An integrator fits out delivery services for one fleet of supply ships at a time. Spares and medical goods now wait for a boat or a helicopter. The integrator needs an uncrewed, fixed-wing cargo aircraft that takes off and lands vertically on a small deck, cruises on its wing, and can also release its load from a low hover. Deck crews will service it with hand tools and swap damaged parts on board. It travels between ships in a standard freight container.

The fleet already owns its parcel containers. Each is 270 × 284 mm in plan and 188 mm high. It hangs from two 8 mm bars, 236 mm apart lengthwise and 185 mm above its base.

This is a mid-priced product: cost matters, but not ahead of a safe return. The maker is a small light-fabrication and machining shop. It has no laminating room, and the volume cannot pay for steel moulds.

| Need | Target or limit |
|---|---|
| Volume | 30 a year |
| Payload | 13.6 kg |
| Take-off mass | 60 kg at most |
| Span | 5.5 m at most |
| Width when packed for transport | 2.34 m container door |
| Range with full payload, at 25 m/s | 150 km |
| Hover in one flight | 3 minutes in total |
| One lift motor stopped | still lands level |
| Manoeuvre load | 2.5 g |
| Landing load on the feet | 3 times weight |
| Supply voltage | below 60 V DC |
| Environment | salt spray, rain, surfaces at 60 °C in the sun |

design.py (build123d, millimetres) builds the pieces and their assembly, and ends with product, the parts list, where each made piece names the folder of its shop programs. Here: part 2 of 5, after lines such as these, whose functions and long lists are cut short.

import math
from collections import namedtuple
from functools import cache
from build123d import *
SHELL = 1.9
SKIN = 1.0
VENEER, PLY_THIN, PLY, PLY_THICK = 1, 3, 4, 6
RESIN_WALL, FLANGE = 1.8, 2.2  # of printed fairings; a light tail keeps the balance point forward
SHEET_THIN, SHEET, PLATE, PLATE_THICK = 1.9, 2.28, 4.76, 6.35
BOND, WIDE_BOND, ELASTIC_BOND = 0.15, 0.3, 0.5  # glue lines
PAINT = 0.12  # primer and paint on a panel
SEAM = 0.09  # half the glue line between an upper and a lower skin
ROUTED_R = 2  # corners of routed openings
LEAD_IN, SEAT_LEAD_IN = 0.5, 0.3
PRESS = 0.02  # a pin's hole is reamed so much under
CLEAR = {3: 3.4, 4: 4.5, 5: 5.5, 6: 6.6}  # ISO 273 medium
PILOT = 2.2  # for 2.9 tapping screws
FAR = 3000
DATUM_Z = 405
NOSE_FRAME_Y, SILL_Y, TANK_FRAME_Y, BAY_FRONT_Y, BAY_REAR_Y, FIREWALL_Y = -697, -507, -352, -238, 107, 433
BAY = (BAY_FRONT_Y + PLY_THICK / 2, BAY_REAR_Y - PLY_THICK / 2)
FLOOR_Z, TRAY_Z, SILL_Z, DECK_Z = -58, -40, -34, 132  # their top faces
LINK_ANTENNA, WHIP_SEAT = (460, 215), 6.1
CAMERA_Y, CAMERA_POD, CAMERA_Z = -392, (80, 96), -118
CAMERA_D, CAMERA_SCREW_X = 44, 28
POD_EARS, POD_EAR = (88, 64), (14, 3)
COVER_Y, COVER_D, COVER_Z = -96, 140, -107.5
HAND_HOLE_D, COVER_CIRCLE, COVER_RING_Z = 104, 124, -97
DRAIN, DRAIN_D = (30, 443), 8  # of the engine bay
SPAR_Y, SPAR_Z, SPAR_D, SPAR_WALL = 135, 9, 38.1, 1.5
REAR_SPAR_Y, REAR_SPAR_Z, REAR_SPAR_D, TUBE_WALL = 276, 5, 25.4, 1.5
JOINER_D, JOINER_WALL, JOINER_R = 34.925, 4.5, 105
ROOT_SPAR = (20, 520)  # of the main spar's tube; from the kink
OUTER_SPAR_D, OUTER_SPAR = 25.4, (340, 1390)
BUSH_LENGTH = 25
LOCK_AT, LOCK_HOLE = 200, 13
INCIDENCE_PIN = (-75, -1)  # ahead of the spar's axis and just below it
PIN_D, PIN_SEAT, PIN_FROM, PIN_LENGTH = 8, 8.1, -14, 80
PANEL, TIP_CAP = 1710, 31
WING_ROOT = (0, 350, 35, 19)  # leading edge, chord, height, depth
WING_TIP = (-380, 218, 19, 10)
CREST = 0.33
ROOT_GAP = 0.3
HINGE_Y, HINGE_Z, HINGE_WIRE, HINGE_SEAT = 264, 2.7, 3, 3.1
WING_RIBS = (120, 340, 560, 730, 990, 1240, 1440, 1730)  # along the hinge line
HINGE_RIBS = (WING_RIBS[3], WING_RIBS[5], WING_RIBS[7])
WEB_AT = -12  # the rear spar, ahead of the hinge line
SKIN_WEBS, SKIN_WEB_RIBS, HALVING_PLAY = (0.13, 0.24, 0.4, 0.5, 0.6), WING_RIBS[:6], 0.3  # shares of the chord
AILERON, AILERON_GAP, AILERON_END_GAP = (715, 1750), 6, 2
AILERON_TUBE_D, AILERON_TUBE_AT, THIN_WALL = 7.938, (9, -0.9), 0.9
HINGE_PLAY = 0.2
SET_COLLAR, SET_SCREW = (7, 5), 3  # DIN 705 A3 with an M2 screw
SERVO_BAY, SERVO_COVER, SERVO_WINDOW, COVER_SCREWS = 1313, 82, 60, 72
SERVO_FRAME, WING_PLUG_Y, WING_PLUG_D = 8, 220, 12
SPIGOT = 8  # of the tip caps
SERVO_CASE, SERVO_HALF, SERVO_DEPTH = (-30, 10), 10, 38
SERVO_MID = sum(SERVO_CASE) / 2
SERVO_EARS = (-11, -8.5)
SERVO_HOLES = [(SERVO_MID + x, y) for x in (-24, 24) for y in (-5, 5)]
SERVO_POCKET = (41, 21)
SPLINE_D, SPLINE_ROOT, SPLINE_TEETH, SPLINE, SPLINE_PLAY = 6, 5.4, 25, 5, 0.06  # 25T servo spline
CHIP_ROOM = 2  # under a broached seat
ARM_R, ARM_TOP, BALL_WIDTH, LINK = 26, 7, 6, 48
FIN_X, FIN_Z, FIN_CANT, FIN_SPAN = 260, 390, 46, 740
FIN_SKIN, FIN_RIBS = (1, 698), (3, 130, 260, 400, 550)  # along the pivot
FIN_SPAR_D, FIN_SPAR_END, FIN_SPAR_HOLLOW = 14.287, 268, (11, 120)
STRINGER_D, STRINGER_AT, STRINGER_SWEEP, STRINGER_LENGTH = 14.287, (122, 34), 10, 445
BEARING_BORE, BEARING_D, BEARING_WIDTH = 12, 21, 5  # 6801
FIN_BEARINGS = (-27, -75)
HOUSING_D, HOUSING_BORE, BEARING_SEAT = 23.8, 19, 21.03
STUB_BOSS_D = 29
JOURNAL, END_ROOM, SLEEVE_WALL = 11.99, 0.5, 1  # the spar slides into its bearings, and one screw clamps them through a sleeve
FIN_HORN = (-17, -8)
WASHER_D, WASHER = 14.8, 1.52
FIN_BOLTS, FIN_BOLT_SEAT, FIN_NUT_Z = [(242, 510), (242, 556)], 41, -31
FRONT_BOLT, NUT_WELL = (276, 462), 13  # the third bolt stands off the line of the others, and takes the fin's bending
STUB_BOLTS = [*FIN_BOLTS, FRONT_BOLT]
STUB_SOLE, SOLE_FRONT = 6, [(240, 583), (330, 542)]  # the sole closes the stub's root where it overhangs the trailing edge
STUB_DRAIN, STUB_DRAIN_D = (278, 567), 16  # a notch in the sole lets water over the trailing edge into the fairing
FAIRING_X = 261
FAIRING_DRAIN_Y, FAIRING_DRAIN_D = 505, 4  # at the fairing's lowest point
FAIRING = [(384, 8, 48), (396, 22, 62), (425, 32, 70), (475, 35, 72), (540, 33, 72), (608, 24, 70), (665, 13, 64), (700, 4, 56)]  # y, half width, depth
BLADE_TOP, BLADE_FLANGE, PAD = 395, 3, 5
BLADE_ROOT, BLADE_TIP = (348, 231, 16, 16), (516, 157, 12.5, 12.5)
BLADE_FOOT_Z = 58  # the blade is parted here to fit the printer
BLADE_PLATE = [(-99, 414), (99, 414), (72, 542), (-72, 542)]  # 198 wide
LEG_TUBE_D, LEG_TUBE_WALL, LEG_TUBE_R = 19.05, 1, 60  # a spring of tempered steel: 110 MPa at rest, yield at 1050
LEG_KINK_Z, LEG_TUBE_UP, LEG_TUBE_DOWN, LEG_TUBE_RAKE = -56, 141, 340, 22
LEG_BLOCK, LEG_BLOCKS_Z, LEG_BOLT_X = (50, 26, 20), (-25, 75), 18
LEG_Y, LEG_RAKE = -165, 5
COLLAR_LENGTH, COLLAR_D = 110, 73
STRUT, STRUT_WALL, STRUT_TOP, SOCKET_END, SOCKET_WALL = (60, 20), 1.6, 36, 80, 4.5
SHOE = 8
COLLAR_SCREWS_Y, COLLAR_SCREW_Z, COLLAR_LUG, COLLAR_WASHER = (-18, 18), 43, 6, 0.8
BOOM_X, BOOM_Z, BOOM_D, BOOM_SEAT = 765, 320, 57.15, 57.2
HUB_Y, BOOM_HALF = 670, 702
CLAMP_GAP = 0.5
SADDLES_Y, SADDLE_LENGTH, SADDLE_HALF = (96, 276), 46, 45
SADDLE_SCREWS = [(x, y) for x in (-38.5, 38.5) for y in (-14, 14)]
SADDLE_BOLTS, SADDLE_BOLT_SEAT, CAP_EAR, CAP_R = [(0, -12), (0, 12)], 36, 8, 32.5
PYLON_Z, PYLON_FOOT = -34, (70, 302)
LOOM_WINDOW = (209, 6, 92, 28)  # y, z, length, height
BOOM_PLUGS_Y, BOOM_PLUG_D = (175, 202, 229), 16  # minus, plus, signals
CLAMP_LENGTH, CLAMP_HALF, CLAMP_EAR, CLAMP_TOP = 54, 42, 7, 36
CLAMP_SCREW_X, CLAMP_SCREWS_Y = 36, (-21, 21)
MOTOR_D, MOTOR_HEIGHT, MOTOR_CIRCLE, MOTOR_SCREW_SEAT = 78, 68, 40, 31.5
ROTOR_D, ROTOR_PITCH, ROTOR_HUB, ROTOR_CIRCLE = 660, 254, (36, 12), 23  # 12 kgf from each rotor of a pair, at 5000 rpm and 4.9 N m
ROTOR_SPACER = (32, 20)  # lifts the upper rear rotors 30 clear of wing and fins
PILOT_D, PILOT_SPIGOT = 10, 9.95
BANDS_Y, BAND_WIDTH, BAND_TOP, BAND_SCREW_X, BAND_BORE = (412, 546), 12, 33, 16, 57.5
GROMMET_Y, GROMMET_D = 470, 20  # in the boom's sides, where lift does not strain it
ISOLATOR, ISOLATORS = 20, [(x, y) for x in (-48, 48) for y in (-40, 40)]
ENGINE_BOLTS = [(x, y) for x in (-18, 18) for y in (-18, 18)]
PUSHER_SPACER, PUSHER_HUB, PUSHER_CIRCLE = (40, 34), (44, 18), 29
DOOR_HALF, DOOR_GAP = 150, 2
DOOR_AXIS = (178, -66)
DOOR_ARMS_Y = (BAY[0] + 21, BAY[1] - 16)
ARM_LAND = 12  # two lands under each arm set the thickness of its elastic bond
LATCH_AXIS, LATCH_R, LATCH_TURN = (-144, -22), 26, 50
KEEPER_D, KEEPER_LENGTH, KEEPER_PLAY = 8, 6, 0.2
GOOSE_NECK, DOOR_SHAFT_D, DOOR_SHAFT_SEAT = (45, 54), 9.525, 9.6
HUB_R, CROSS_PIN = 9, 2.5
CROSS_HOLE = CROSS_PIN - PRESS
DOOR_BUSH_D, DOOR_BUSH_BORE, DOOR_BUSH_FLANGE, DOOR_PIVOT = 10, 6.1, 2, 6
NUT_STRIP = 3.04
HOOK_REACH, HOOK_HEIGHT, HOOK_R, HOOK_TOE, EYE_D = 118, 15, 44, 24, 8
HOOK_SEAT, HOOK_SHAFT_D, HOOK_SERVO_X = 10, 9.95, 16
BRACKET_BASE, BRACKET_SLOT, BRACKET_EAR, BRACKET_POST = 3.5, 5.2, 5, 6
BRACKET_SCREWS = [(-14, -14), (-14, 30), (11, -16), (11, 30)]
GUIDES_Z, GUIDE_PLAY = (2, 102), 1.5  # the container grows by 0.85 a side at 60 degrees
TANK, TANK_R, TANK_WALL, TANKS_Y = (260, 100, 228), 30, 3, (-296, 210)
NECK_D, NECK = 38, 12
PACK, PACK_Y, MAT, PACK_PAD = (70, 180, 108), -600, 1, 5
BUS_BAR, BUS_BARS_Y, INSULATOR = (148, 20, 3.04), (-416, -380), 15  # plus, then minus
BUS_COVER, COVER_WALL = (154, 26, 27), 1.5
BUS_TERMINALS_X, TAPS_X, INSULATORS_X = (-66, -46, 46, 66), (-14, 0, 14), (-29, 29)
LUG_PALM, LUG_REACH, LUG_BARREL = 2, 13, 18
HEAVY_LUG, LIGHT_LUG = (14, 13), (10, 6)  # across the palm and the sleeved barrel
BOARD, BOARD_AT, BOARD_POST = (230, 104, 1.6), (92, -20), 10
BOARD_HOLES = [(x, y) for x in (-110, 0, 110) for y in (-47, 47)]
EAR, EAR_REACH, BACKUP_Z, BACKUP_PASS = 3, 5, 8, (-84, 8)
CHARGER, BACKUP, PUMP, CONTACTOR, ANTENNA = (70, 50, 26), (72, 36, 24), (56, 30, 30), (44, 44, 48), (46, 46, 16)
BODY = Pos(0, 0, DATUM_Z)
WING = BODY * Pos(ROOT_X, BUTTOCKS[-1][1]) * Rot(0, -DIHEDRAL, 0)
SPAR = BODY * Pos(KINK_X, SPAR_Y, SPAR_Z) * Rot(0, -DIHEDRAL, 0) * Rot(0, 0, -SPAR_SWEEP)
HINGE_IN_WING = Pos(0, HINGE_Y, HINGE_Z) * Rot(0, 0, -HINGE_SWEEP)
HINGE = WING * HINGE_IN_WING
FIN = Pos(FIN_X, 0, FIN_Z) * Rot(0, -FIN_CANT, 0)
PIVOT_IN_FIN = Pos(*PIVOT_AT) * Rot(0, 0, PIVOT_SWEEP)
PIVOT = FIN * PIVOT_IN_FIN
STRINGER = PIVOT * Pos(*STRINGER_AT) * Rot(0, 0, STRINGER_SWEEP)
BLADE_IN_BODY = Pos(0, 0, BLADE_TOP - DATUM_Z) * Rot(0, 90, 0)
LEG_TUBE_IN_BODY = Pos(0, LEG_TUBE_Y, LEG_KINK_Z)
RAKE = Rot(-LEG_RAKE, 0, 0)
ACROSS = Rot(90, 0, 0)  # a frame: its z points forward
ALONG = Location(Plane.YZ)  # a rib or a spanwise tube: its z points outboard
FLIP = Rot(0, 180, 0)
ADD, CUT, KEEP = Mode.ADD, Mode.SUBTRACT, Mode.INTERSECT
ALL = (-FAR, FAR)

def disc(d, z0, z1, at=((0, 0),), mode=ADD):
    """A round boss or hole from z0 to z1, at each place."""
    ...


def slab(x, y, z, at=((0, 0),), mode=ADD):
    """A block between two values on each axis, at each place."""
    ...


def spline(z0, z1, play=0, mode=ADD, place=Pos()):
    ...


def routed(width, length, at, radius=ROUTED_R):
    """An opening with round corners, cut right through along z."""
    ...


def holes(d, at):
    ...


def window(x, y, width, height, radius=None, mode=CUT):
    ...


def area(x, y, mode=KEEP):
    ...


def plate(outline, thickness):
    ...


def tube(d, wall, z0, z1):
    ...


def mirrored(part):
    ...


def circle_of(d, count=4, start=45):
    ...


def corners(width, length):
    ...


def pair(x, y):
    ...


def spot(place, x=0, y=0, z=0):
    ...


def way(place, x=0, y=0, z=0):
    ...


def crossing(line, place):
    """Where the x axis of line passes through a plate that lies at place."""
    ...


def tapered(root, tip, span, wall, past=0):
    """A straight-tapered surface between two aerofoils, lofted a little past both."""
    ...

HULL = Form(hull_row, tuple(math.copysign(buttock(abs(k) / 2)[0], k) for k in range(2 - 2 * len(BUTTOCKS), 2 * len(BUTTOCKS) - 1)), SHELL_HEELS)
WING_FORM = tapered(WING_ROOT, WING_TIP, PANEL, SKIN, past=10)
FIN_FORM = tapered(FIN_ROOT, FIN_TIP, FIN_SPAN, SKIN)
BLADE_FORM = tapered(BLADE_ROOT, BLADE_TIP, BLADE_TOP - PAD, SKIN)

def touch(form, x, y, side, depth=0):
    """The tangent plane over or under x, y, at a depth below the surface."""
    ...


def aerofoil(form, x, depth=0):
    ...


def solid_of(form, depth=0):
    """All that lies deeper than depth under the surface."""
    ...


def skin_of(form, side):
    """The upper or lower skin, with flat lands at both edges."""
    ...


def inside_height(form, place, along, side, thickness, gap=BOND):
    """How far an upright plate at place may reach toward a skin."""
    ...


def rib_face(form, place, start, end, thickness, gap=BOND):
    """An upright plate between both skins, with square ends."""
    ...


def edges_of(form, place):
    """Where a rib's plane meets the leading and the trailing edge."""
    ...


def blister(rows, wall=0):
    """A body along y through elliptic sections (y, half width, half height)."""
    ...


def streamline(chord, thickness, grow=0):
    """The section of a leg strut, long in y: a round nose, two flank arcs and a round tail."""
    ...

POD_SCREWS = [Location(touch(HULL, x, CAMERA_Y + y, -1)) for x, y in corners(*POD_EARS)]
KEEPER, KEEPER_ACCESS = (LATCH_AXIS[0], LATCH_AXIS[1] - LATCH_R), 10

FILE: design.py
WHIP_PLACE = Pos(0, CAMERA_Y - CAMERA_POD[1] / 2, CAMERA_Z + 7) * Rot(98, 0, 0)


def make_camera_pod():
    with BuildPart() as pod:
        with BuildSketch(Pos(0, CAMERA_Y, CAMERA_Z)):
            RectangleRounded(*CAMERA_POD, 10)
        extrude(amount=30)
        chamfer(pod.edges().group_by(Axis.Z)[0], 1.5)
        disc(POD_EAR[0], -1, POD_EAR[1], POD_SCREWS)
        disc(CLEAR[3], -1, POD_EAR[1], POD_SCREWS, CUT)
        with BuildSketch(Pos(0, CAMERA_Y, CAMERA_Z + 3)):
            RectangleRounded(CAMERA_D + 3, CAMERA_POD[1] - 20, 5)
        extrude(amount=30, mode=CUT)
        disc(CAMERA_D + 0.5, CAMERA_Z, 0, [(0, CAMERA_Y)], CUT)
        disc(PILOT, CAMERA_Z, CAMERA_Z + 9, pair(CAMERA_SCREW_X, CAMERA_Y), CUT)
        disc(WHIP_SEAT, -12, 5, [WHIP_PLACE], CUT)
        add(solid_of(HULL, -BOND), mode=CUT)
    return pod.part


# ================================================================ cargo door and hooks
COVER_HOLES = [(x, COVER_Y + y) for x, y in circle_of(COVER_CIRCLE)]


def make_cargo_door():
    with BuildPart() as door:
        add(skin_of(HULL, -1))
        slab((-DOOR_HALF, DOOR_HALF), (BAY[0] + DOOR_GAP, BAY[1] - DOOR_GAP), ALL, mode=KEEP)
        disc(HAND_HOLE_D, -200, 0, [(0, COVER_Y)], CUT)
        disc(CLEAR[3], -200, 0, COVER_HOLES, CUT)
    return door.part


def make_hand_hole_cover():
    with BuildPart() as cover:
        disc(COVER_D, COVER_Z, COVER_Z + 10, [(0, COVER_Y)])
        chamfer(cover.edges().group_by(Axis.Z)[0], LEAD_IN)
        disc(CLEAR[3], COVER_Z, 0, COVER_HOLES, CUT)
        add(solid_of(HULL, -BOND), mode=CUT)
    return cover.part


def make_cover_ring():
    with BuildPart() as ring:
        disc(COVER_D, COVER_Z, COVER_RING_Z, [(0, COVER_Y)])
        disc(HAND_HOLE_D, COVER_Z, 0, [(0, COVER_Y)], CUT)
        disc(PILOT, COVER_Z, 0, COVER_HOLES, CUT)
        add(solid_of(HULL, SHELL + BOND / 2), mode=KEEP)
    return ring.part


def make_door_arm(number):
    """A goose neck round the edge of the opening, running on as a rib across the door to the post of a keeper."""
    place = Pos(DOOR_AXIS[0], DOOR_ARMS_Y[number], DOOR_AXIS[1]) * ACROSS
    steps = [6 - DOOR_HALF - DOOR_AXIS[0] + (2 * DOOR_HALF - 8) * k / 10 for k in range(11)]
    sole = [(x, inside_height(HULL, place, x, -1, PLATE_THICK, ELASTIC_BOND)) for x in steps]
    spoke, width = 120, GOOSE_NECK[1] - GOOSE_NECK[0]
    keeper = (KEEPER[0] - DOOR_AXIS[0], KEEPER[1] - DOOR_AXIS[1])
    with BuildPart() as arm:
        with BuildSketch():
            with BuildLine():
                Spline(sole)
                Polyline(sole[-1], (20, sole[-1][1]), (20, 80), (sole[0][0], 80), sole[0])
            make_face()
            with BuildSketch(mode=KEEP):
                Circle(GOOSE_NECK[1])
                Polygon(*[(x, y + width) for x, y in sole[::-2]], (sole[0][0] - 1, -80), (sole[-1][0], -80), align=None)
                Circle(GOOSE_NECK[0], mode=CUT)
                with Locations(Rot(0, 0, spoke)):
                    area((-80, 80), (-80, -width / 2), CUT)
                    area((-80, -HUB_R), (-width, 30), CUT)
                    area((0, GOOSE_NECK[0] + 2), (-width / 2, width / 2), ADD)
                area((sole[-1][0] - 1, 80), (-80, -2 * HUB_R), CUT)
                Circle(HUB_R)
            for x in steps[3::4]:
                land = [(a, inside_height(HULL, place, a, -1, PLATE_THICK)) for a in (x - ARM_LAND / 2, x + ARM_LAND / 2)]
                Polygon(*land, *[(a, z + 1) for a, z in land[::-1]], align=None)
            foot = sole[0][1] + width / 3
            Polygon((sole[0][0], foot), (keeper[0] + 14, foot), (keeper[0] + 5, keeper[1]), (keeper[0] - 5, keeper[1]), align=None)
            with Locations(keeper):
                Circle(6)
            holes(4, [keeper])
            Circle(DOOR_SHAFT_SEAT / 2, mode=CUT)
        extrude(amount=PLATE_THICK / 2, both=True)
        disc(CROSS_HOLE, -HUB_R - 1, HUB_R + 1, [ALONG], CUT)
    return arm.part


DOOR_SERVO_Y = BAY_REAR_Y + PLY_THICK / 2 + SERVO_EARS[1]
DOOR_SHAFT = (BAY[0] + DOOR_BUSH_FLANGE + HINGE_PLAY, DOOR_SERVO_Y - 1)
DOOR_SHAFT_LENGTH, DOOR_PIVOT_DEPTH = DOOR_SHAFT[1] - DOOR_SHAFT[0], 8
DOOR_LATCHES_Y = [y + end * (PLATE_THICK + KEEPER_LENGTH + 1) / 2 for y, end in zip(DOOR_ARMS_Y, (-1, 1))]


def bay_shaft(hubs):
    """From the servo's spline forward to the pivot pin."""
    with BuildPart() as shaft:
        disc(DOOR_SHAFT_D, 0, DOOR_SHAFT_LENGTH)
        chamfer(shaft.edges().filter_by(GeomType.CIRCLE), LEAD_IN)
        spline(0, SPLINE, mode=CUT)
        disc(SPLINE_ROOT, SPLINE, SPLINE + CHIP_ROOM, mode=CUT)
        disc(DOOR_PIVOT - PRESS, DOOR_SHAFT_LENGTH - DOOR_PIVOT_DEPTH, DOOR_SHAFT_LENGTH, mode=CUT)
        disc(CROSS_HOLE, -HUB_R, HUB_R, [Pos(0, 0, DOOR_SHAFT[1] - y) * ALONG for y in hubs], CUT)
    return shaft.part


def make_door_shaft():
    return bay_shaft(DOOR_ARMS_Y)


def make_latch_shaft():
    return bay_shaft(DOOR_LATCHES_Y)


def make_door_latch():
    """Its slot is an arc about the shaft: it holds the door's free edge both ways, with no torque on either servo."""
    with BuildPart() as latch:
        with BuildSketch() as outline:
            Polygon((-6, 0), (-12, -LATCH_R / 2), (-12, -LATCH_R - 10), (11, -LATCH_R - 10), (11, -LATCH_R / 2), (6, 0), align=None)
            with BuildLine(mode=Mode.PRIVATE):
                path = CenterArc((0, 0), LATCH_R, -90, -LATCH_TURN)
            SlotArc(path, KEEPER_D + KEEPER_PLAY, mode=CUT)
            fillet([v for v in outline.vertices() if abs(v.X) > 10], 3)
            Circle(HUB_R)
            Circle(DOOR_SHAFT_SEAT / 2, mode=CUT)
        extrude(amount=PLATE / 2, both=True)
        disc(CROSS_HOLE, -HUB_R - 1, HUB_R + 1, [ALONG], CUT)
    return latch.part


def make_door_bush():
    with BuildPart() as bush:
        disc(DOOR_BUSH_D + 4, -DOOR_BUSH_FLANGE, 0)
        disc(DOOR_BUSH_D, 0, PLY_THICK)
        chamfer(bush.edges().group_by(Axis.Z)[-1], LEAD_IN)
        disc(DOOR_BUSH_BORE, -DOOR_BUSH_FLANGE, PLY_THICK, mode=CUT)
    return bush.part


def make_nut_strip():
    """Takes two screws of the door's or the latch's servo, on the bay side of the frame."""
    with BuildSketch() as outline:
        window(SERVO_POCKET[0] / 2 + 4, 0, 8, 2 * SERVO_HALF, 2, ADD)
        holes(3, [(x - SERVO_MID, y) for x, y in SERVO_HOLES[2:]])
    return plate(outline, NUT_STRIP)


def make_hook():
    """The seat is an arc about the shaft: the load cannot turn the hook, wherever it lies on the toe."""
    throat = EYE_D / 2 + GUIDE_PLAY
    heel = (throat, -math.sqrt(HOOK_R ** 2 - throat ** 2))
    toe, tip = (spot(Rot(0, 0, -HOOK_TOE), y=-r) for r in (HOOK_R, HOOK_R + 5))
    with BuildPart() as hook:
        with BuildSketch() as outline:
            with BuildLine():
                Polyline((13, -HOOK_R - 6), (13, -26), (7, 0), (-6, -3), (throat, -30), heel)
                ThreePointArc(heel, (0, -HOOK_R), toe)
                Line(toe, tip)
                ThreePointArc(tip, (0, -HOOK_R - 7), (13, -HOOK_R - 6))
            make_face()
            fillet(outline.vertices(), 2)
            Circle(HUB_R)
            Circle(HOOK_SEAT / 2, mode=CUT)
        extrude(amount=PLATE / 2, both=True)
        disc(CROSS_HOLE, -HUB_R - 1, HUB_R + 1, [ALONG], CUT)
    return hook.part


HOOK_SHAFT = (-BRACKET_SLOT / 2 - BRACKET_EAR - 1, HOOK_SERVO_X - 1)
SERVO_IN_LATCH = Location(Plane((HOOK_SERVO_X, 0, 0), x_dir=(0, -1, 0), z_dir=(-1, 0, 0)))
SPLINE_IN_HOOK_SHAFT = ALONG.inverse() * SERVO_IN_LATCH * Pos(0, 0, 1)


def make_hook_shaft():
    with BuildPart() as shaft:
        disc(HOOK_SHAFT_D, *HOOK_SHAFT)
        chamfer(shaft.edges().filter_by(GeomType.CIRCLE), LEAD_IN)
        spline(0, SPLINE, mode=CUT, place=SPLINE_IN_HOOK_SHAFT)
        disc(SPLINE_ROOT, SPLINE, SPLINE + CHIP_ROOM, [SPLINE_IN_HOOK_SHAFT], CUT)
        disc(CROSS_HOLE, -HUB_R, HUB_R, [ALONG], CUT)
    return shaft.part


BRACKET_END = HOOK_SERVO_X - SERVO_EARS[1]


def hook_slot():
    with BuildSketch(Pos(0, 20)) as slot:
        SlotOverall(70, BRACKET_SLOT, rotation=90)
    return slot.sketch


def make_hook_bracket():
    with BuildPart() as bracket:
        slab((-21, BRACKET_END), (-23, 39), (-HOOK_HEIGHT, BRACKET_BASE - HOOK_HEIGHT))
        slab((-BRACKET_SLOT / 2 - BRACKET_EAR, BRACKET_SLOT / 2 + BRACKET_EAR), (-HUB_R, HUB_R), (-HOOK_HEIGHT, HUB_R))
        for span in ((-19, -SERVO_CASE[1] - 0.5), (0.5 - SERVO_CASE[0], 39)):
            slab((BRACKET_END - BRACKET_POST, BRACKET_END), span, (-HOOK_HEIGHT, HUB_R))
        extrude(hook_slot(), HOOK_HEIGHT, both=True, mode=CUT)
        disc(CLEAR[3], -HOOK_HEIGHT, 0, BRACKET_SCREWS, CUT)
        disc(HOOK_SEAT, -12, 12, [ALONG], CUT)
        disc(3, SERVO_EARS[1], 0, [SERVO_IN_LATCH * Pos(x, y) for x, y in SERVO_HOLES], CUT)
    return bracket.part


# ================================================================ tanks, packs and power
def tank_body(wall=0):
    with BuildPart() as body:
        slab((wall - TANK[0] / 2, TANK[0] / 2 - wall), (wall - TANK[1] / 2, TANK[1] / 2 - wall), (wall, TANK[2] - wall))
        fillet(body.edges(), TANK_R - wall)
        disc(NECK_D - 2 * wall, TANK[2] / 2, TANK[2] + NECK - wall)
        rings = body.edges().filter_by(GeomType.CIRCLE).filter_by(lambda e: abs(e.radius - NECK_D / 2 + wall) < 0.01).sort_by(Axis.Z)
        fillet(rings[0], 3 + wall)
        fillet(body.edges().group_by(Axis.Z)[-1], 5 - wall)
    return body.part


FILLER_D = 24


def make_fuel_tank():
    with BuildPart() as tank:
        add(tank_body())
        add(tank_body(TANK_WALL), mode=CUT)
        disc(FILLER_D, TANK[2], TANK[2] + NECK, mode=CUT)
    return tank.part


def make_pack_pad():
    """Cushions the packs against the nose frame, round its two anchor nuts."""
    with BuildSketch() as outline:
        window(0, TRAY_Z + PACK[2] / 2, 2 * PACK[0] - 10, PACK[2] - 12, 8, ADD)
        holes(14, pair(BACKUP[0] / 2 + EAR_REACH, BACKUP_Z))
    return plate(outline, PACK_PAD)


def make_pack_mat():
    with BuildSketch() as outline:
        RectangleRounded(PACK[0] - 8, PACK[1] - 10, 5)
    return plate(outline, MAT)


def make_bus_bar():
    with BuildSketch() as outline:
        RectangleRounded(*BUS_BAR[:2], 3)
        holes(CLEAR[5], [(x, 0) for x in BUS_TERMINALS_X + TAPS_X])
        holes(CLEAR[4], [(x, 0) for x in INSULATORS_X])
    return plate(outline, BUS_BAR[2])


def make_bus_cover():
    """Shuts in one bar with its screws; the lugs' sleeved barrels stand in its notches."""
    length, width, height = BUS_COVER
    with BuildPart() as cover:
        with BuildSketch():
            SlotOverall(length + 4 * EAR_REACH, 12)
            holes(CLEAR[3], pair(length / 2 + EAR_REACH, 0))
        extrude(amount=EAR)
        for wall, mode in ((0, ADD), (COVER_WALL, CUT)):
            with BuildSketch():
                RectangleRounded(length - 2 * wall, width - 2 * wall, 3 - wall)
            extrude(amount=height - wall, mode=mode)
        for (palm, _), terminals in ((HEAVY_LUG, BUS_TERMINALS_X), (LIGHT_LUG, TAPS_X)):
            routed(palm + 1, palm + 1, [Pos(x, -LUG_REACH) for x in terminals])
    return cover.part


def make_power_board():
    with BuildPart() as board:
        with BuildSketch():
            Rectangle(*BOARD[:2])
            holes(3.2, BOARD_HOLES)
        extrude(amount=BOARD[2])
    return board.part


def make_engine_plate():
    with BuildSketch() as outline:
        Circle(36)
        for x, y in ISOLATORS[:2]:
            SlotCenterPoint((0, 0), (x, y), 22)
        holes(CLEAR[6], ISOLATORS)
        holes(CLEAR[5], ENGINE_BOLTS)
        Circle(14, mode=CUT)
    return plate(outline, PLATE)


HUB_PILOT = 8


def spacer(d, length, circle, screw):
    """Between a propeller and its flange, with a pilot at each end."""
    with BuildPart() as hub:
        disc(d, 0, length)
        disc(PILOT_SPIGOT, length, length + HUB_PILOT)
        chamfer(hub.edges().group_by(Axis.Z)[-1], LEAD_IN)
        disc(PILOT_D, 0, HUB_PILOT, mode=CUT)
        disc(CLEAR[screw], 0, length, circle_of(circle), CUT)
    return hub.part


def make_pusher_hub():
    return spacer(*PUSHER_SPACER, PUSHER_CIRCLE, 5)


def clamp_plate(d, circle, screw):
    with BuildSketch() as outline:
        Circle(d / 2)
        holes(CLEAR[screw], circle_of(circle))
        Circle(PILOT_D / 2, mode=CUT)
    return plate(outline, SHEET)


def make_pusher_plate():
    return clamp_plate(PUSHER_HUB[0], PUSHER_CIRCLE, 5)


# ================================================================ outer wings
WING_IN_HINGE = HINGE_IN_WING.inverse()
WING_SERVO_AT = SERVO_BAY + 14
HORN_AT = WING_SERVO_AT + ARM_TOP - SHEET_THIN / 2
LUGS_AT = [u + (PLY_THIN + SHEET_THIN) / 2 for u in HINGE_RIBS]
AILERON_RIBS = (LUGS_AT[0] - SHEET_THIN - HINGE_PLAY, 990, LUGS_AT[1] + SHEET_THIN + SET_COLLAR[1] + 1, HORN_AT, 1540, LUGS_AT[2] + SHEET_THIN + HINGE_PLAY)
HORN_SLOT, HORN_SLOT_R = (5, 40), 2
LOCK_IN_WING = WING.inverse() * SPAR * Pos(LOCK_AT, 0)
SERVO_BAY_IN_WING = HINGE_IN_WING * Pos(SERVO_BAY, SERVO_MID - LINK)
AILERON_CUT = (AILERON[1] - AILERON[0] + 2 * AILERON_END_GAP, 200)
AILERON_CUT_IN_WING = HINGE_IN_WING * Pos(sum(AILERON) / 2, AILERON_CUT[1] / 2 - AILERON_GAP)


def tray_in_hinge():
    """The servo cover's upper face: it touches the lower skin and lies along the hinge line."""
    centre = spot(SERVO_BAY_IN_WING)
    seat = WING_IN_HINGE * Location(touch(WING_FORM, centre.X, centre.Y, -1, -0.2))
    normal = way(seat, z=-1)
    return Location(Plane(spot(seat), x_dir=(1, 0, 0), z_dir=(0, normal.Y, normal.Z)))


SERVO_TRAY = HINGE * tray_in_hinge()
WING_SERVO = HINGE * Location(Plane((WING_SERVO_AT, -LINK, 0), x_dir=way(tray_in_hinge(), y=1), z_dir=(1, 0, 0)))
TRAY_SCREWS = [SERVO_TRAY * Pos(x, y) for x, y in corners(COVER_SCREWS, COVER_SCREWS)]
TRAY_HOLES = [tuple(spot(WING.inverse() * p))[:2] for p in TRAY_SCREWS]
TRAY_PLATE = 1.8


@cache
def wing_skin(side):
    with BuildPart() as skin:
        add(skin_of(WING_FORM, side))
        slab((ROOT_GAP, PANEL), ALL, ALL, mode=KEEP)
        routed(*AILERON_CUT, [AILERON_CUT_IN_WING])
        if side < 0:
            routed(SERVO_WINDOW, SERVO_WINDOW, [SERVO_BAY_IN_WING])
            disc(LOCK_HOLE, -50, 0, [LOCK_IN_WING], CUT)
            disc(CLEAR[3], -50, 0, TRAY_HOLES, CUT)
    return skin.part


def make_left_upper_skin():
    return wing_skin(1)


def make_left_lower_skin():
    return wing_skin(-1)


def make_right_upper_skin():
    return mirrored(wing_skin(1))


def make_right_lower_skin():
    return mirrored(wing_skin(-1))


ROOT_RIB_IN_WING = Pos(ROOT_GAP + PLY_THICK / 2, 0) * ALONG
PIN_LINE = SPAR * Pos(PIN_FROM, *INCIDENCE_PIN)


def make_root_rib():
    with BuildSketch() as outline:
        add(rib_face(WING_FORM, ROOT_RIB_IN_WING, 6, WING_ROOT[1] - 25, PLY_THICK))
        window(*crossing(SPAR, WING * ROOT_RIB_IN_WING), JOINER_D + 14, JOINER_D + 7)
        with Locations(crossing(PIN_LINE, WING * ROOT_RIB_IN_WING)):
            SlotOverall(10, 8.2, mode=CUT)
        holes(WING_PLUG_D + 0.1, [(WING_PLUG_Y, LOOM_WINDOW[1])])
    return plate(outline, PLY_THICK)


def skin_web_line(share):
    """Its x axis runs out along the wing, at one share of the chord."""
    root, tip = (le + share * chord for le, chord, *_ in (WING_ROOT, WING_TIP))
    return Pos(0, root) * Rot(0, 0, math.degrees(math.atan2(tip - root, PANEL)))


def wing_rib_place(u):
    return HINGE_IN_WING * Pos(u, 0) * ALONG


def inside_wing(place, along):
    """The middle and the depth of the room between the skins."""
    top, bottom = (inside_height(WING_FORM, place, along, side, PLY_THIN) for side in (1, -1))
    return (top + bottom) / 2, top - bottom


def lead_hole(u):
    """Where the servo's lead passes a rib, between the last two webs."""
    along = sum(crossing(skin_web_line(share), wing_rib_place(u))[0] for share in SKIN_WEBS[-2:]) / 2
    return along, inside_wing(wing_rib_place(u), along)[0]


def make_wing_rib(number):
    u = WING_RIBS[number]
    place = wing_rib_place(u)
    spar = crossing(SPAR, WING * place)
    reach = spot(SPAR.inverse() * WING * place, *spar).X
    seat = (SPAR_D if reach < ROOT_SPAR[1] else OUTER_SPAR_D) + 0.25
    slot = (spar[0] + seat / 2 + 8, WEB_AT - 34)
    with BuildSketch() as outline:
        add(rib_face(WING_FORM, place, edges_of(WING_FORM, place)[0] + 5, WEB_AT - PLY_THIN / 2, PLY_THIN))
        holes(seat if reach < OUTER_SPAR[1] else 15, [spar])
        if u in SKIN_WEB_RIBS:
            holes(16, [lead_hole(u)])
        else:
            middle, depth = inside_wing(place, slot[1])
            window(sum(slot) / 2, middle, slot[1] - slot[0], depth - 12)
        if u in SKIN_WEB_RIBS[1:-1]:
            for along, _ in (crossing(skin_web_line(share), place) for share in SKIN_WEBS):
                half = (VENEER + HALVING_PLAY) / 2
                area((along - half, along + half), (inside_wing(place, along)[0], FAR), CUT)
        if number == 0:
            holes(8.2, [crossing(PIN_LINE, WING * place)])
    return plate(outline, PLY_THIN)


def make_skin_web(number):
    """Bonded to both skins; it is halved into four ribs, and butts on two."""
    place = skin_web_line(SKIN_WEBS[number]) * ACROSS
    ribs = [crossing(wing_rib_place(u), place)[0] for u in SKIN_WEB_RIBS]
    half = (PLY_THIN + HALVING_PLAY) / 2
    with BuildSketch() as outline:
        add(rib_face(WING_FORM, place, ribs[0] + half, ribs[-1] - half, VENEER))
        for along in ribs[1:-1]:
            area((along - half, along + half), (-FAR, inside_wing(place, along)[0] + BOND), CUT)
        for start, end in zip(ribs, ribs[1:]):
            for along in (start + (end - start) * k / 5 for k in range(1, 5)):
                middle, depth = inside_wing(place, along)
                holes(round(0.6 * depth), [(along, middle)])
    return plate(outline, VENEER)


WEB_IN_WING = HINGE_IN_WING * Pos(0, WEB_AT) * ACROSS
LUG_HEIGHT = 9


def make_wing_web():
    with BuildSketch() as outline:
        add(rib_face(WING_FORM, WEB_IN_WING, 11, AILERON[1] + 12, PLY_THIN))
        for u in LUGS_AT:
            window(u, 0, 3, LUG_HEIGHT + 0.3, 0.3)
    return plate(outline, PLY_THIN)


def make_hinge_lug():
    with BuildSketch() as outline:
        SlotCenterPoint((-20, 0), (0, 0), LUG_HEIGHT)
        Circle(HINGE_SEAT / 2, mode=CUT)
    return plate(outline, SHEET_THIN)


def make_hinge_wire():
    """Two set collars keep it in; it draws out through the tip cap to free the aileron."""
    with BuildPart() as wire:
        disc(HINGE_WIRE, AILERON[0] + 5, AILERON[1] - 3)
    return wire.part


def make_root_spar():
    with BuildPart() as spar:
        add(tube(SPAR_D, SPAR_WALL, *ROOT_SPAR))
        disc(CLEAR[4], 0, SPAR_D, [Pos(0, 0, LOCK_AT) * ACROSS], CUT)
    return spar.part


def make_outer_spar():
    return tube(OUTER_SPAR_D, TUBE_WALL, *OUTER_SPAR)


SPAR_BUSH = (34.9, 25.5)


def make_spar_bush():
    with BuildPart() as bush:
        disc(SPAR_BUSH[0], 0, BUSH_LENGTH)
        chamfer(bush.edges().group_by(Axis.Z)[-1], LEAD_IN)
        disc(SPAR_BUSH[1], 0, BUSH_LENGTH, mode=CUT)
    return bush.part

@cache
def make_left_tip_cap():
    """Its underside sweeps up to a rounded outer edge."""
    le, chord, top, belly = WING_TIP
    rows = [(BOND, 0, 1, 1, 0), (TIP_CAP / 2, -1, 0.95, 0.76, 3), (TIP_CAP, 12, 0.6, 0.2, 11)]  # x, set-back, chord, thickness, lift
    with BuildPart() as cap:
        sections = []
        for x, back, long, thick, lift in rows:
            foil = (le + back, chord * long, top * thick, belly * thick)
            sections.append(Face(aerofoil(tapered(foil, foil, 1, SKIN), 0)).moved(Pos(PANEL + x, 0, lift)))
        loft(sections)
        spigot = Pos(PANEL + 1 - SPIGOT / 2, 0) * ALONG
        with BuildSketch(spigot):
            add(rib_face(WING_FORM, spigot, le + 8, le + 0.88 * chord, SPIGOT))
        extrude(amount=SPIGOT / 2, both=True)
        with BuildSketch(Pos(PANEL, le + 0.36 * chord, (top - belly) / 2 + 1) * ALONG):
            SlotOverall(0.45 * chord, 13)
        extrude(amount=SPIGOT + 2, both=True, mode=CUT)
        disc(HINGE_WIRE + 1, AILERON[1], AILERON[1] + 80, [HINGE_IN_WING * ALONG], CUT)
    return cap.part


def make_right_tip_cap():
    return mirrored(make_left_tip_cap())


@cache
def aileron_skin(side):
    with BuildPart() as skin:
        add(skin_of(WING_FORM, side).moved(WING_IN_HINGE))
        slab(AILERON, (0, FAR), ALL, mode=KEEP)
        if side < 0:
            routed(*HORN_SLOT, [Pos(HORN_AT, 0)], HORN_SLOT_R)
    return skin.part


def make_left_aileron_top():
    return aileron_skin(1)


def make_left_aileron_bottom():
    return aileron_skin(-1)


def make_right_aileron_top():
    return mirrored(aileron_skin(1))


def make_right_aileron_bottom():
    return mirrored(aileron_skin(-1))


def make_aileron_rib(number):
    place = HINGE_IN_WING * Pos(AILERON_RIBS[number], 0) * ALONG
    with BuildSketch() as outline:
        add(rib_face(WING_FORM, place, 0, edges_of(WING_FORM, place)[1] - 14, SHEET_THIN))
        Circle(LUG_HEIGHT / 2)
        if AILERON_RIBS[number] == HORN_AT:
            Polygon((0, 0), (0, -ARM_R), (4.5, -ARM_R), (20, 0), align=None)
            with Locations((0, -ARM_R)):
                Circle(5)
            holes(HINGE_SEAT, [(0, -ARM_R)])
        holes(HINGE_SEAT, [(0, 0)])
        holes(8.1, [AILERON_TUBE_AT])
    return plate(outline, SHEET_THIN)


def make_aileron_tube():
    return tube(AILERON_TUBE_D, THIN_WALL, AILERON[0] + 5, AILERON[1] - 5)


def make_servo_cover():
    """Closes the window in the lower skin and carries the servo on two posts."""
    servo = SERVO_TRAY.inverse() * WING_SERVO
    centre = spot(servo, SERVO_MID)
    face = WING_SERVO_AT - SERVO_BAY + SERVO_EARS[0]
    with BuildPart() as cover:
        with BuildSketch():
            RectangleRounded(SERVO_COVER, SERVO_COVER, 6)
            window(WING_SERVO_AT - SERVO_BAY + ARM_TOP + 1, -SERVO_MID, 11, 26, 2)
        extrude(amount=-TRAY_PLATE)
        for at, (x, y) in zip(corners(COVER_SCREWS, COVER_SCREWS), TRAY_HOLES):  # pads that reach up to the skin's curve
            disc(7, 0, spot(SERVO_TRAY.inverse() * WING, *touch(WING_FORM, x, y, -1, -2 * PAINT).origin).Z, [at])
        disc(CLEAR[3], -TRAY_PLATE, 3, corners(COVER_SCREWS, COVER_SCREWS), CUT)
        for s in (1, -1):
            slab((face - 9, face), (centre.Y + s * 20.4, centre.Y + s * 28), (0, centre.Z + 9))
        disc(PILOT, SERVO_EARS[0] - 9, 0, [servo * Pos(x, y) for x, y in SERVO_HOLES], CUT)
    return cover.part


def make_left_servo_cover():
    return make_servo_cover()


def make_right_servo_cover():
    return mirrored(make_servo_cover())


@cache
def make_left_servo_frame():
    """Bonded round the window, inside the lower skin; takes the cover's screws."""
    with BuildPart() as frame:
        with BuildSketch():
            RectangleRounded(SERVO_COVER, SERVO_COVER, 5)
            window(0, 0, SERVO_WINDOW + 1, SERVO_WINDOW + 1, ROUTED_R)
            holes(PILOT, corners(COVER_SCREWS, COVER_SCREWS))
        extrude(amount=SERVO_FRAME)
        add(solid_of(WING_FORM, SKIN + BOND / 2).moved(SERVO_TRAY.inverse() * WING), mode=KEEP)
    return frame.part


def make_right_servo_frame():
    return mirrored(make_left_servo_frame())


# ================================================================ fins
FIN_IN_PIVOT = PIVOT_IN_FIN.inverse()
FIN_IN_BODY, PIVOT_IN_BODY = BODY.inverse() * FIN, BODY.inverse() * PIVOT
FIN_SERVO_IN_PIVOT = Pos(FIN_HORN[1] - ARM_TOP, -LINK) * ALONG
FIN_HOLLOW = tapered((416, 284, 19.2, 19.2), (1034, 107, 6.2, 6.2), FIN_SPAN, SKIN)  # of stub and tip


def fin_skin(side):
    with BuildPart() as skin:
        add(skin_of(FIN_FORM, side).moved(FIN_IN_PIVOT))
        slab(FIN_SKIN, ALL, ALL, mode=KEEP)
    return skin.part


def make_fin_skin_a():
    return fin_skin(1)


def make_fin_skin_b():
    return fin_skin(-1)


def make_fin_rib(number):
    place = PIVOT_IN_FIN * Pos(FIN_RIBS[number], 0) * ALONG
    nose, tail = edges_of(FIN_FORM, place)
    with BuildSketch() as outline:
        add(rib_face(FIN_FORM, place, nose + 5, tail - 16, PLY_THIN))
        if FIN_RIBS[number] < FIN_SPAR_END:
            holes(FIN_SPAR_D + 0.15, [(0, 0)])
        if FIN_RIBS[number] > STRINGER_AT[0]:
            with Locations(crossing(STRINGER, FIN * place)):
                SlotOverall(STRINGER_D + 0.9, STRINGER_D + 0.2, mode=CUT)
    return plate(outline, PLY_THIN)


def make_fin_stringer():
    return tube(STRINGER_D, THIN_WALL, 0, STRINGER_LENGTH)


def make_fin_tip():
    place = PIVOT_IN_FIN * Pos(FIN_SKIN[1] + 1 - SPIGOT / 2, 0) * ALONG
    nose, tail = edges_of(FIN_FORM, place)
    with BuildPart() as tip:
        add(solid_of(FIN_FORM).moved(FIN_IN_PIVOT))
        slab((FIN_SKIN[1] + BOND, FAR), ALL, ALL, mode=KEEP)
        with BuildSketch(FIN_IN_PIVOT * place):
            add(rib_face(FIN_FORM, place, nose + 7, tail - 16, SPIGOT))
        extrude(amount=SPIGOT / 2, both=True)
        with BuildPart(mode=CUT):
            add(solid_of(FIN_HOLLOW).moved(FIN_IN_PIVOT))
            slab((FIN_SKIN[1] + FLANGE, FAR), ALL, ALL, mode=KEEP)
            slab((0, FIN_SPAN - FLANGE), ALL, ALL, [FIN_IN_PIVOT], KEEP)
        with BuildSketch(FIN_IN_PIVOT * place * Pos(nose + CREST * (tail - nose), 0)):
            SlotOverall(56, 8)
        extrude(amount=SPIGOT, both=True, mode=CUT)
    return tip.part


FIN_SHOULDER, FIN_SPAR_FOOT, FIN_SPAR_TAP = FIN_BEARINGS[0] + BEARING_WIDTH, FIN_BEARINGS[1] + END_ROOM, 13


def make_fin_spar():
    with BuildPart() as spar:
        disc(FIN_SPAR_D, FIN_SHOULDER, FIN_SPAR_END)
        disc(JOURNAL, FIN_SPAR_FOOT, FIN_SHOULDER)
        chamfer(spar.edges().group_by(Axis.Z)[0] + spar.edges().group_by(Axis.Z)[-1], LEAD_IN)
        disc(FIN_SPAR_HOLLOW[0], FIN_SPAR_END - FIN_SPAR_HOLLOW[1], FIN_SPAR_END, mode=CUT)
        disc(5, FIN_SPAR_FOOT, FIN_SPAR_FOOT + FIN_SPAR_TAP, mode=CUT)
        disc(4.2, FIN_SPAR_FOOT, FIN_SPAR_FOOT + FIN_SPAR_TAP + 3, mode=CUT)
        disc(CROSS_HOLE, -HUB_R, HUB_R, [Pos(0, 0, sum(FIN_HORN) / 2) * ALONG], CUT)
    return spar.part


def make_bearing_sleeve():
    return tube(FIN_SPAR_D, SLEEVE_WALL, BEARING_WIDTH, FIN_BEARINGS[0] - FIN_BEARINGS[1])


HOUSING = (FIN_BEARINGS[1], FIN_SHOULDER + 1)
HOUSING_SHOULDERS = (FIN_BEARINGS[1] + BEARING_WIDTH + END_ROOM, FIN_BEARINGS[0])


def make_bearing_housing():
    """Seats both bearings all round and in line, and spreads their load along the stub."""
    with BuildPart() as housing:
        disc(HOUSING_D, *HOUSING)
        disc(HOUSING_BORE, *HOUSING, mode=CUT)
        for seat in zip(HOUSING, HOUSING_SHOULDERS):
            disc(BEARING_SEAT, *seat, mode=CUT)
        ends = housing.edges().group_by(Axis.Z)
        chamfer(ends[0] + ends[-1], SEAT_LEAD_IN)
    return housing.part


def make_spar_washer():
    with BuildSketch() as outline:
        Circle(WASHER_D / 2)
        Circle(CLEAR[5] / 2, mode=CUT)
    return plate(outline, WASHER)


HORN_WIDTH, HORN_HUB, HORN_SEAT = FIN_HORN[1] - FIN_HORN[0], 20.5, 14.3


def make_fin_horn():
    with BuildPart() as horn:
        with BuildSketch() as outline:
            Circle(HORN_HUB / 2)
            SlotCenterPoint((0, ARM_R / 2), (0, ARM_R), 8)
            fillet([v for v in outline.vertices() if abs(abs(v.X) - 4) < 0.01 and v.Y < ARM_R / 2], 4)
            Circle(HORN_SEAT / 2, mode=CUT)
            holes(3, [(0, ARM_R)])
        extrude(amount=HORN_WIDTH / 2, both=True)
        disc(CROSS_HOLE, -HORN_HUB, HORN_HUB, [ALONG], CUT)
    return horn.part


STUB_FLANGE = [(232, 492), (272, 446), (328, 470), (328, 540), (298, 640), (277, 706), (258, 690), (232, 580)]


@cache
def make_left_fin_stub():
    shelf = FIN_HORN[1] - ARM_TOP + SERVO_EARS[0]
    front, rear = SERVO_MID - LINK - 29, SERVO_MID - LINK + 29
    servo = PIVOT_IN_BODY * FIN_SERVO_IN_PIVOT
    with BuildPart() as hollow:
        add(solid_of(FIN_HOLLOW).moved(FIN_IN_PIVOT))
        slab((-FAR, -1 - RESIN_WALL), ALL, ALL, mode=KEEP)
        slab((shelf - 11, 0), (front - 3, 17), ALL, mode=CUT)
        slab(ALL, (-16, 16), ALL, mode=CUT)
        with BuildSketch(PIVOT_IN_BODY.inverse()):
            Polygon(*SOLE_FRONT, *[(x, spot(PIVOT, HOUSING[0]).Y) for x, _ in SOLE_FRONT[::-1]], align=None)
        extrude(amount=STUB_SOLE, mode=CUT)
    with BuildPart() as flange:
        with BuildSketch() as outline:
            Polygon(*STUB_FLANGE, align=None)
            fillet(outline.vertices(), 8)
        extrude(amount=80)
        add(solid_of(HULL, -FLANGE), mode=KEEP)
        with BuildSketch():
            add(outline.sketch)
        extrude(amount=STUB_SOLE)
    with BuildPart() as stub:
        add(solid_of(FIN_FORM).moved(FIN_IN_BODY))
        slab((-FAR, -1), ALL, ALL, [PIVOT_IN_BODY], KEEP)
        add(flange.part)
        disc(14, 1, FIN_BOLT_SEAT, STUB_BOLTS)
        disc(STUB_BOSS_D, HOUSING[0], -2, [PIVOT_IN_BODY * ALONG])
        add(hollow.part.moved(PIVOT_IN_BODY), mode=CUT)
        slab(ALL, ALL, (SEAM, FAR), mode=KEEP)
        add(solid_of(HULL, -BOND), mode=CUT)
        slab((shelf, 0), (front, rear), (-11.5, 11.5), [PIVOT_IN_BODY], CUT)
        slab((FIN_HORN[0] - 1, 0), (-LINK - 18, 15), (0, 40), [PIVOT_IN_BODY], CUT)
        slab((SERVO_CASE[0] - 0.5, SERVO_CASE[1] + 0.5), (-SERVO_HALF - 0.5, SERVO_HALF + 0.5), (-SERVO_DEPTH - 1, 0), [servo], CUT)
        disc(PILOT, SERVO_EARS[0] - 9, 0, [servo * Pos(x, y) for x, y in SERVO_HOLES], CUT)
        disc(BEARING_D + 0.5, -120, 0, [PIVOT_IN_BODY * ALONG], CUT)
        disc(HOUSING_D + BOND, HOUSING[0], 0, [PIVOT_IN_BODY * ALONG], CUT)
        disc(CLEAR[5], 0, FIN_BOLT_SEAT, STUB_BOLTS, CUT)
        disc(STUB_DRAIN_D, 0, STUB_SOLE + 1, [STUB_DRAIN], CUT)
    return stub.part


def make_right_fin_stub():
    return mirrored(make_left_fin_stub())


@cache
def make_left_fin_fairing():
    trap = LOCK_NUTS[5][0] / 2 + 0.15
    with BuildPart() as hollow:
        add(blister(FAIRING, RESIN_WALL).moved(Pos(FAIRING_X, 0)))
        slab(ALL, (FAIRING[0][0] + 4, FAIRING[-1][0] - 12), ALL, mode=KEEP)
        disc(16, -100, 10, FIN_BOLTS, CUT)
        slab((-20, 0), (-6, 6), (-100, 10), FIN_BOLTS, CUT)
        disc(NUT_WELL + 4, -100, 10, [FRONT_BOLT], CUT)
        slab((0, 24), (-2, 2), (-100, 10), [FRONT_BOLT], CUT)
    with BuildPart() as fairing:
        add(blister(FAIRING).moved(Pos(FAIRING_X, 0)))
        slab(ALL, ALL, (-FAR, -SEAM), mode=KEEP)
        add(hollow.part, mode=CUT)
        add(solid_of(HULL, -BOND), mode=CUT)
        disc(CLEAR[5], FIN_NUT_Z - 9, 0, STUB_BOLTS, CUT)
        disc(NUT_WELL, -100, FIN_NUT_Z, [FRONT_BOLT], CUT)
        disc(FAIRING_DRAIN_D, -100, FIN_NUT_Z, [(FAIRING_X, FAIRING_DRAIN_Y)], CUT)
        with BuildSketch(*[Pos(x, y, FIN_NUT_Z) for x, y in FIN_BOLTS]):  # traps for the nuts, open to the hollow
            RegularPolygon(trap, 6, major_radius=False)
            area((0, 10), (-trap, trap), ADD)
        extrude(amount=-LOCK_NUTS[5][2] - 0.4, mode=CUT)
    return fairing.part


def make_right_fin_fairing():
    return mirrored(make_left_fin_fairing())


# ================================================================ landing gear
LEG_BORE = LEG_TUBE_IN_BODY * Rot(LEG_TUBE_RAKE, 0, 0)
BLADE_HOLLOW = tapered((353, 214, 14.2, 14.2), (521, 140, 10.7, 10.7), BLADE_TOP - PAD, SKIN)


@cache
def blade_hollow():
    with BuildPart() as hollow:
        add(solid_of(BLADE_HOLLOW).moved(BLADE_IN_BODY))
        slab(ALL, ALL, (PAD + SHOE - DATUM_Z, 0), mode=KEEP)
        slab(ALL, (-LEG_TUBE_D / 2 - 2, LEG_TUBE_D / 2 + 2), ALL, [LEG_BORE], CUT)
    return hollow.part


def make_centre_blade():
    with BuildPart() as blade:
        with BuildSketch(Plane.XY.offset(-10)):
            Polygon(*BLADE_PLATE, align=None)
        extrude(amount=-100)
        add(solid_of(HULL, -BLADE_FLANGE), mode=KEEP)
        add(solid_of(BLADE_FORM).moved(BLADE_IN_BODY))
        slab(ALL, ALL, (BLADE_FOOT_Z - DATUM_Z, -15), mode=KEEP)
        add(blade_hollow(), mode=CUT)
        disc(LEG_TUBE_D + 0.2, -LEG_TUBE_DOWN, 0, [LEG_BORE], CUT)
        disc(DRAIN_D, -100, 0, pair(*DRAIN), CUT)
        add(solid_of(HULL, -BOND), mode=CUT)
    return blade.part


def make_blade_foot():
    with BuildPart() as foot:
        add(solid_of(BLADE_FORM).moved(BLADE_IN_BODY))
        slab(ALL, ALL, (-FAR, BLADE_FOOT_Z - DATUM_Z), mode=KEEP)
        add(blade_hollow(), mode=CUT)
        disc(LEG_TUBE_D + 0.2, -LEG_TUBE_DOWN, 0, [LEG_BORE], CUT)
    return foot.part


def make_blade_pad():
    with BuildSketch() as outline:
        add(Face(aerofoil(BLADE_FORM, BLADE_TOP - PAD)).moved(Pos(0, 0, DATUM_Z - PAD) * BLADE_IN_BODY))
        area(ALL, (0, sum(BLADE_TIP[:2]) - 8))
    return plate(outline, PAD)


def make_leg_tube():
    with BuildPart() as leg:
        with BuildLine() as path:
            FilletPolyline((0, 0, LEG_TUBE_UP), (0, 0, 0), way(LEG_BORE, z=-LEG_TUBE_DOWN), radius=LEG_TUBE_R)
        with BuildSketch(Plane.XY.offset(LEG_TUBE_UP)):
            Circle(LEG_TUBE_D / 2)
            Circle(LEG_TUBE_D / 2 - LEG_TUBE_WALL, mode=CUT)
        sweep(path=path.wire())
    return leg.part


LEG_TUBE_SEAT = 19.2


def make_leg_block():
    with BuildPart() as block:
        with BuildSketch():
            RectangleRounded(*LEG_BLOCK[:2], 2)
            Circle(LEG_TUBE_SEAT / 2, mode=CUT)
        extrude(amount=LEG_BLOCK[2] / 2, both=True)
        disc(CLEAR[5], -LEG_BLOCK[1], LEG_BLOCK[1], [Pos(x, y) * ACROSS for x, y in pair(LEG_BOLT_X, 0)], CUT)
    return block.part


SIDEWAYS = [Rot(0, turn, 0) for turn in (90, -90)]
BOOM_PIN, BOOM_PIN_SEAT, CLAMP_PIN = 4, 4.1, 10


def make_leg_collar():
    half, lip = COLLAR_LENGTH / 2, BOOM_SEAT / 2 + 2
    with BuildPart() as collar:
        with BuildSketch(SIDEWAYS[1]):
            with BuildLine():
                ThreePointArc((lip, -half), (COLLAR_D / 2, 0), (lip, half))
                Polyline((lip, half), (0, half), (0, -half), (lip, -half))
            make_face()
        revolve(axis=Axis.Y)
        with BuildSketch(RAKE):
            add(streamline(*STRUT, SOCKET_WALL))
        extrude(amount=-SOCKET_END)
        with BuildSketch(Plane.YZ), Locations((0, COLLAR_SCREW_Z - 8)):
            RectangleRounded(52, 28, 6)
        extrude(amount=COLLAR_LUG, both=True)
        with BuildSketch(RAKE * Pos(0, 0, -STRUT_TOP)):
            add(streamline(*STRUT, WIDE_BOND))
        extrude(amount=-SOCKET_END, mode=CUT)
        disc(BOOM_SEAT, -half, half, [ACROSS], CUT)
        slab((-1, 1), ALL, (0, FAR), mode=CUT)
        disc(CLEAR[4], -20, 20, [Pos(0, y, COLLAR_SCREW_Z) * ALONG for y in COLLAR_SCREWS_Y], CUT)
        disc(BOOM_PIN_SEAT, 0, COLLAR_D, SIDEWAYS, CUT)
    return collar.part


STRUT_END = (BOOM_Z - PAD - SHOE) / math.cos(math.radians(LEG_RAKE))


def make_leg_strut():
    with BuildPart() as strut:
        with BuildSketch(Plane.XY.offset(-STRUT_END)):
            add(streamline(*STRUT))
            add(streamline(*STRUT, -STRUT_WALL), mode=CUT)
        extrude(amount=STRUT_END - STRUT_TOP)
    return strut.part


def make_leg_shoe():
    with BuildPart() as shoe:
        with BuildSketch(RAKE):
            add(streamline(*STRUT))
        extrude(amount=-2 * SHOE)
        with BuildSketch(RAKE):
            add(streamline(*STRUT, -STRUT_WALL - WIDE_BOND))
        extrude(amount=2 * SHOE)
        slab(ALL, ALL, (-SHOE, FAR), mode=KEEP)
    return shoe.part


def make_leg_pad():
    with BuildSketch() as outline:
        add(streamline(*STRUT))
    return plate(outline, PAD)


# ================================================================ booms
GROMMETS = [Pos(0, y) * turn for y in (-GROMMET_Y, GROMMET_Y) for turn in SIDEWAYS]
# Saddles, motor clamps and leg collar are each clocked by pins.
BOOM_PIN_HOLES = [*[Pos(0, y) * FLIP for y in (*SADDLES_Y, -HUB_Y, HUB_Y)], Pos(0, -HUB_Y), Pos(0, HUB_Y), *[Pos(0, LEG_Y) * turn for turn in SIDEWAYS]]


def make_boom():
    with BuildPart() as boom:
        disc(BOOM_D, -BOOM_HALF, BOOM_HALF, [ACROSS])
        disc(BOOM_D - 2 * THIN_WALL, -BOOM_HALF, BOOM_HALF, [ACROSS], CUT)
        disc(GROMMET_D, 0, BOOM_D, GROMMETS, CUT)
        disc(BOOM_PLUG_D, 0, BOOM_D, [(0, y) for y in BOOM_PLUGS_Y], CUT)
        disc(BOOM_PIN_SEAT, 0, BOOM_D, BOOM_PIN_HOLES, CUT)
    return boom.part


def make_boom_cap():
    inner = BOOM_D / 2 - THIN_WALL - 0.1
    with BuildPart() as cap:
        with BuildSketch(Plane.XZ):
            with BuildLine():
                Polyline((inner - 2, 0), (inner - 2, -10), (inner - LEAD_IN, -10), (inner, LEAD_IN - 10), (inner, 0), (BOOM_D / 2, 0), (BOOM_D / 2, 1))
                TangentArc((0, 12), (BOOM_D / 2, 1), tangent=(1, 0))
                TangentArc((0, 10), (inner - 2, 0), tangent=(1, 0))
                Line((0, 10), (0, 12))
            make_face()
        revolve(axis=Axis.Z)
    return cap.part


CRADLE_FILLET = 8.5
SADDLE_TOP, SADDLE_EAR = DATUM_Z + PYLON_Z - BOOM_Z, 13


def cradle(half, ear, shoulder, crown, top):
    """Half a clamp: two ears, sloping flanks and a flat crown over the boom's seat."""
    right = [(half, CLAMP_GAP), (half, ear), (shoulder, ear), (crown, top)]
    with BuildSketch() as outline:
        Polygon(*right, *[(-x, z) for x, z in reversed(right)], align=None)
        fillet([v for v in outline.vertices() if abs(abs(v.X) - shoulder) < 0.01], CRADLE_FILLET)
        Circle(BOOM_SEAT / 2, mode=CUT)
    return outline.sketch


def make_saddle():
    with BuildPart() as saddle:
        with BuildSketch(Plane.XZ):
            add(cradle(SADDLE_HALF, SADDLE_EAR, 31, 14, SADDLE_TOP))
        extrude(amount=SADDLE_LENGTH / 2, both=True)
        disc(6, 0, SADDLE_TOP, SADDLE_SCREWS, CUT)
        disc(CLEAR[6], 0, SADDLE_TOP, SADDLE_BOLTS, CUT)
        disc(11, 0, SADDLE_BOLT_SEAT, SADDLE_BOLTS, CUT)
    return saddle.part


def make_saddle_cap():
    with BuildPart() as cap:
        with BuildSketch(Plane.XZ) as outline:
            Circle(CAP_R)
            area((-SADDLE_HALF, SADDLE_HALF), (0, CAP_EAR), ADD)
            area(ALL, (CLAMP_GAP, FAR))
            fillet([v for v in outline.vertices() if abs(v.Y - CAP_EAR) < 0.01 and abs(v.X) < CAP_R], CRADLE_FILLET)
            Circle(BOOM_SEAT / 2, mode=CUT)
        extrude(amount=SADDLE_LENGTH / 2, both=True)
        disc(CLEAR[6], 0, CAP_R, SADDLE_SCREWS, CUT)
        disc(11, CAP_EAR, CAP_R, SADDLE_SCREWS, CUT)
        disc(BOOM_PIN - PRESS, 0, CAP_R + 1, mode=CUT)
    return cap.part


CLAMP_HOLES, CLAMP_TAPS = ([(x, y) for y in CLAMP_SCREWS_Y] for x in (CLAMP_SCREW_X, -CLAMP_SCREW_X))


def make_motor_clamp():
    """Two of these close round a boom end; each carries one motor."""
    with BuildPart() as clamp:
        with BuildSketch(Plane.XZ):
            add(cradle(CLAMP_HALF, CLAMP_EAR, 32, 20, CLAMP_TOP))
        extrude(amount=CLAMP_LENGTH / 2, both=True)
        disc(8, CLAMP_EAR, CLAMP_TOP, CLAMP_HOLES + CLAMP_TAPS, CUT)
        disc(CLEAR[4], 0, CLAMP_EAR, CLAMP_HOLES, CUT)
        disc(4, 0, CLAMP_EAR, CLAMP_TAPS, CUT)
        disc(CLEAR[4], 0, CLAMP_TOP, circle_of(MOTOR_CIRCLE), CUT)
        disc(8, 0, MOTOR_SCREW_SEAT, circle_of(MOTOR_CIRCLE), CUT)
        disc(BOOM_PIN - PRESS, 0, CLAMP_TOP, mode=CUT)
    return clamp.part


def make_controller_band():
    right = [(21, -BAND_TOP), (31.5, -8), (31.5, 8), (21, BAND_TOP)]
    with BuildPart() as band:
        with BuildSketch(Plane.XZ):
            Polygon(*right, *[(-x, -z) for x, z in right], align=None)
            Circle(BAND_BORE / 2, mode=CUT)
        extrude(amount=BAND_WIDTH / 2, both=True)
        chamfer(band.edges().filter_by(GeomType.CIRCLE), SEAT_LEAD_IN)
        disc(3, -BAND_TOP, BAND_TOP, pair(BAND_SCREW_X, 0), CUT)
    return band.part


def make_rotor_spacer():
    return spacer(*ROTOR_SPACER, ROTOR_CIRCLE, 4)


def make_rotor_plate():
    return clamp_plate(ROTOR_HUB[0], ROTOR_CIRCLE, 4)


# ================================================================ standard parts
CAP_HEADS = {3: (5.5, 3, 2.5), 4: (7, 4, 3), 5: (8.5, 5, 4), 6: (10, 6, 5)}  # ISO 4762: across, high, key
BUTTON_HEADS = {3: (5.7, 1.65, 2), 4: (7.6, 2.2, 2.5), 5: (9.5, 2.75, 3), 6: (10.5, 3.3, 4)}  # ISO 7380
LOCK_NUTS = {3: (5.5, 2.4, 4), 4: (7, 3.2, 5), 5: (8, 4.7, 6.2)}  # ISO 10511: flats, hexagon, height


def hex_socket(key, top, depth):
    with BuildSketch(Plane.XY.offset(top)) as socket:
        RegularPolygon(key / 2, 6, major_radius=False)
    extrude(socket.sketch, -depth, mode=CUT)


def make_cap_screw(d, length):
    across, high, key = CAP_HEADS[d]
    with BuildPart() as screw:
        disc(d, -length, 0)
        disc(across, 0, high)
        hex_socket(key, high, 0.55 * high)
    return screw.part


def make_button_screw(d, length):
    across, high, key = BUTTON_HEADS[d]
    with BuildPart() as screw:
        with BuildSketch(Plane.XZ):
            Polygon((0, -length), (d / 2, -length), (d / 2, 0), (across / 2, 0), (0.46 * across, 0.4 * high), (0.24 * across, high), (0, high), align=None)
        revolve(axis=Axis.Z)
        hex_socket(key, high, 0.6 * high)
    return screw.part


def make_tapping_screw(length):
    with BuildPart() as screw:
        with BuildSketch(Plane.XZ):
            Polygon((0, -length), (0.3, -length), (1.45, 2.3 - length), (1.45, 0), (2.75, 0), (2.75, 1.4), (1.8, 2.4), (0, 2.4), align=None)
        revolve(axis=Axis.Z)
        slab((-1.4, 1.4), (-0.3, 0.3), (1.1, 3), [Pos(), Rot(0, 0, 90)], CUT)
    return screw.part
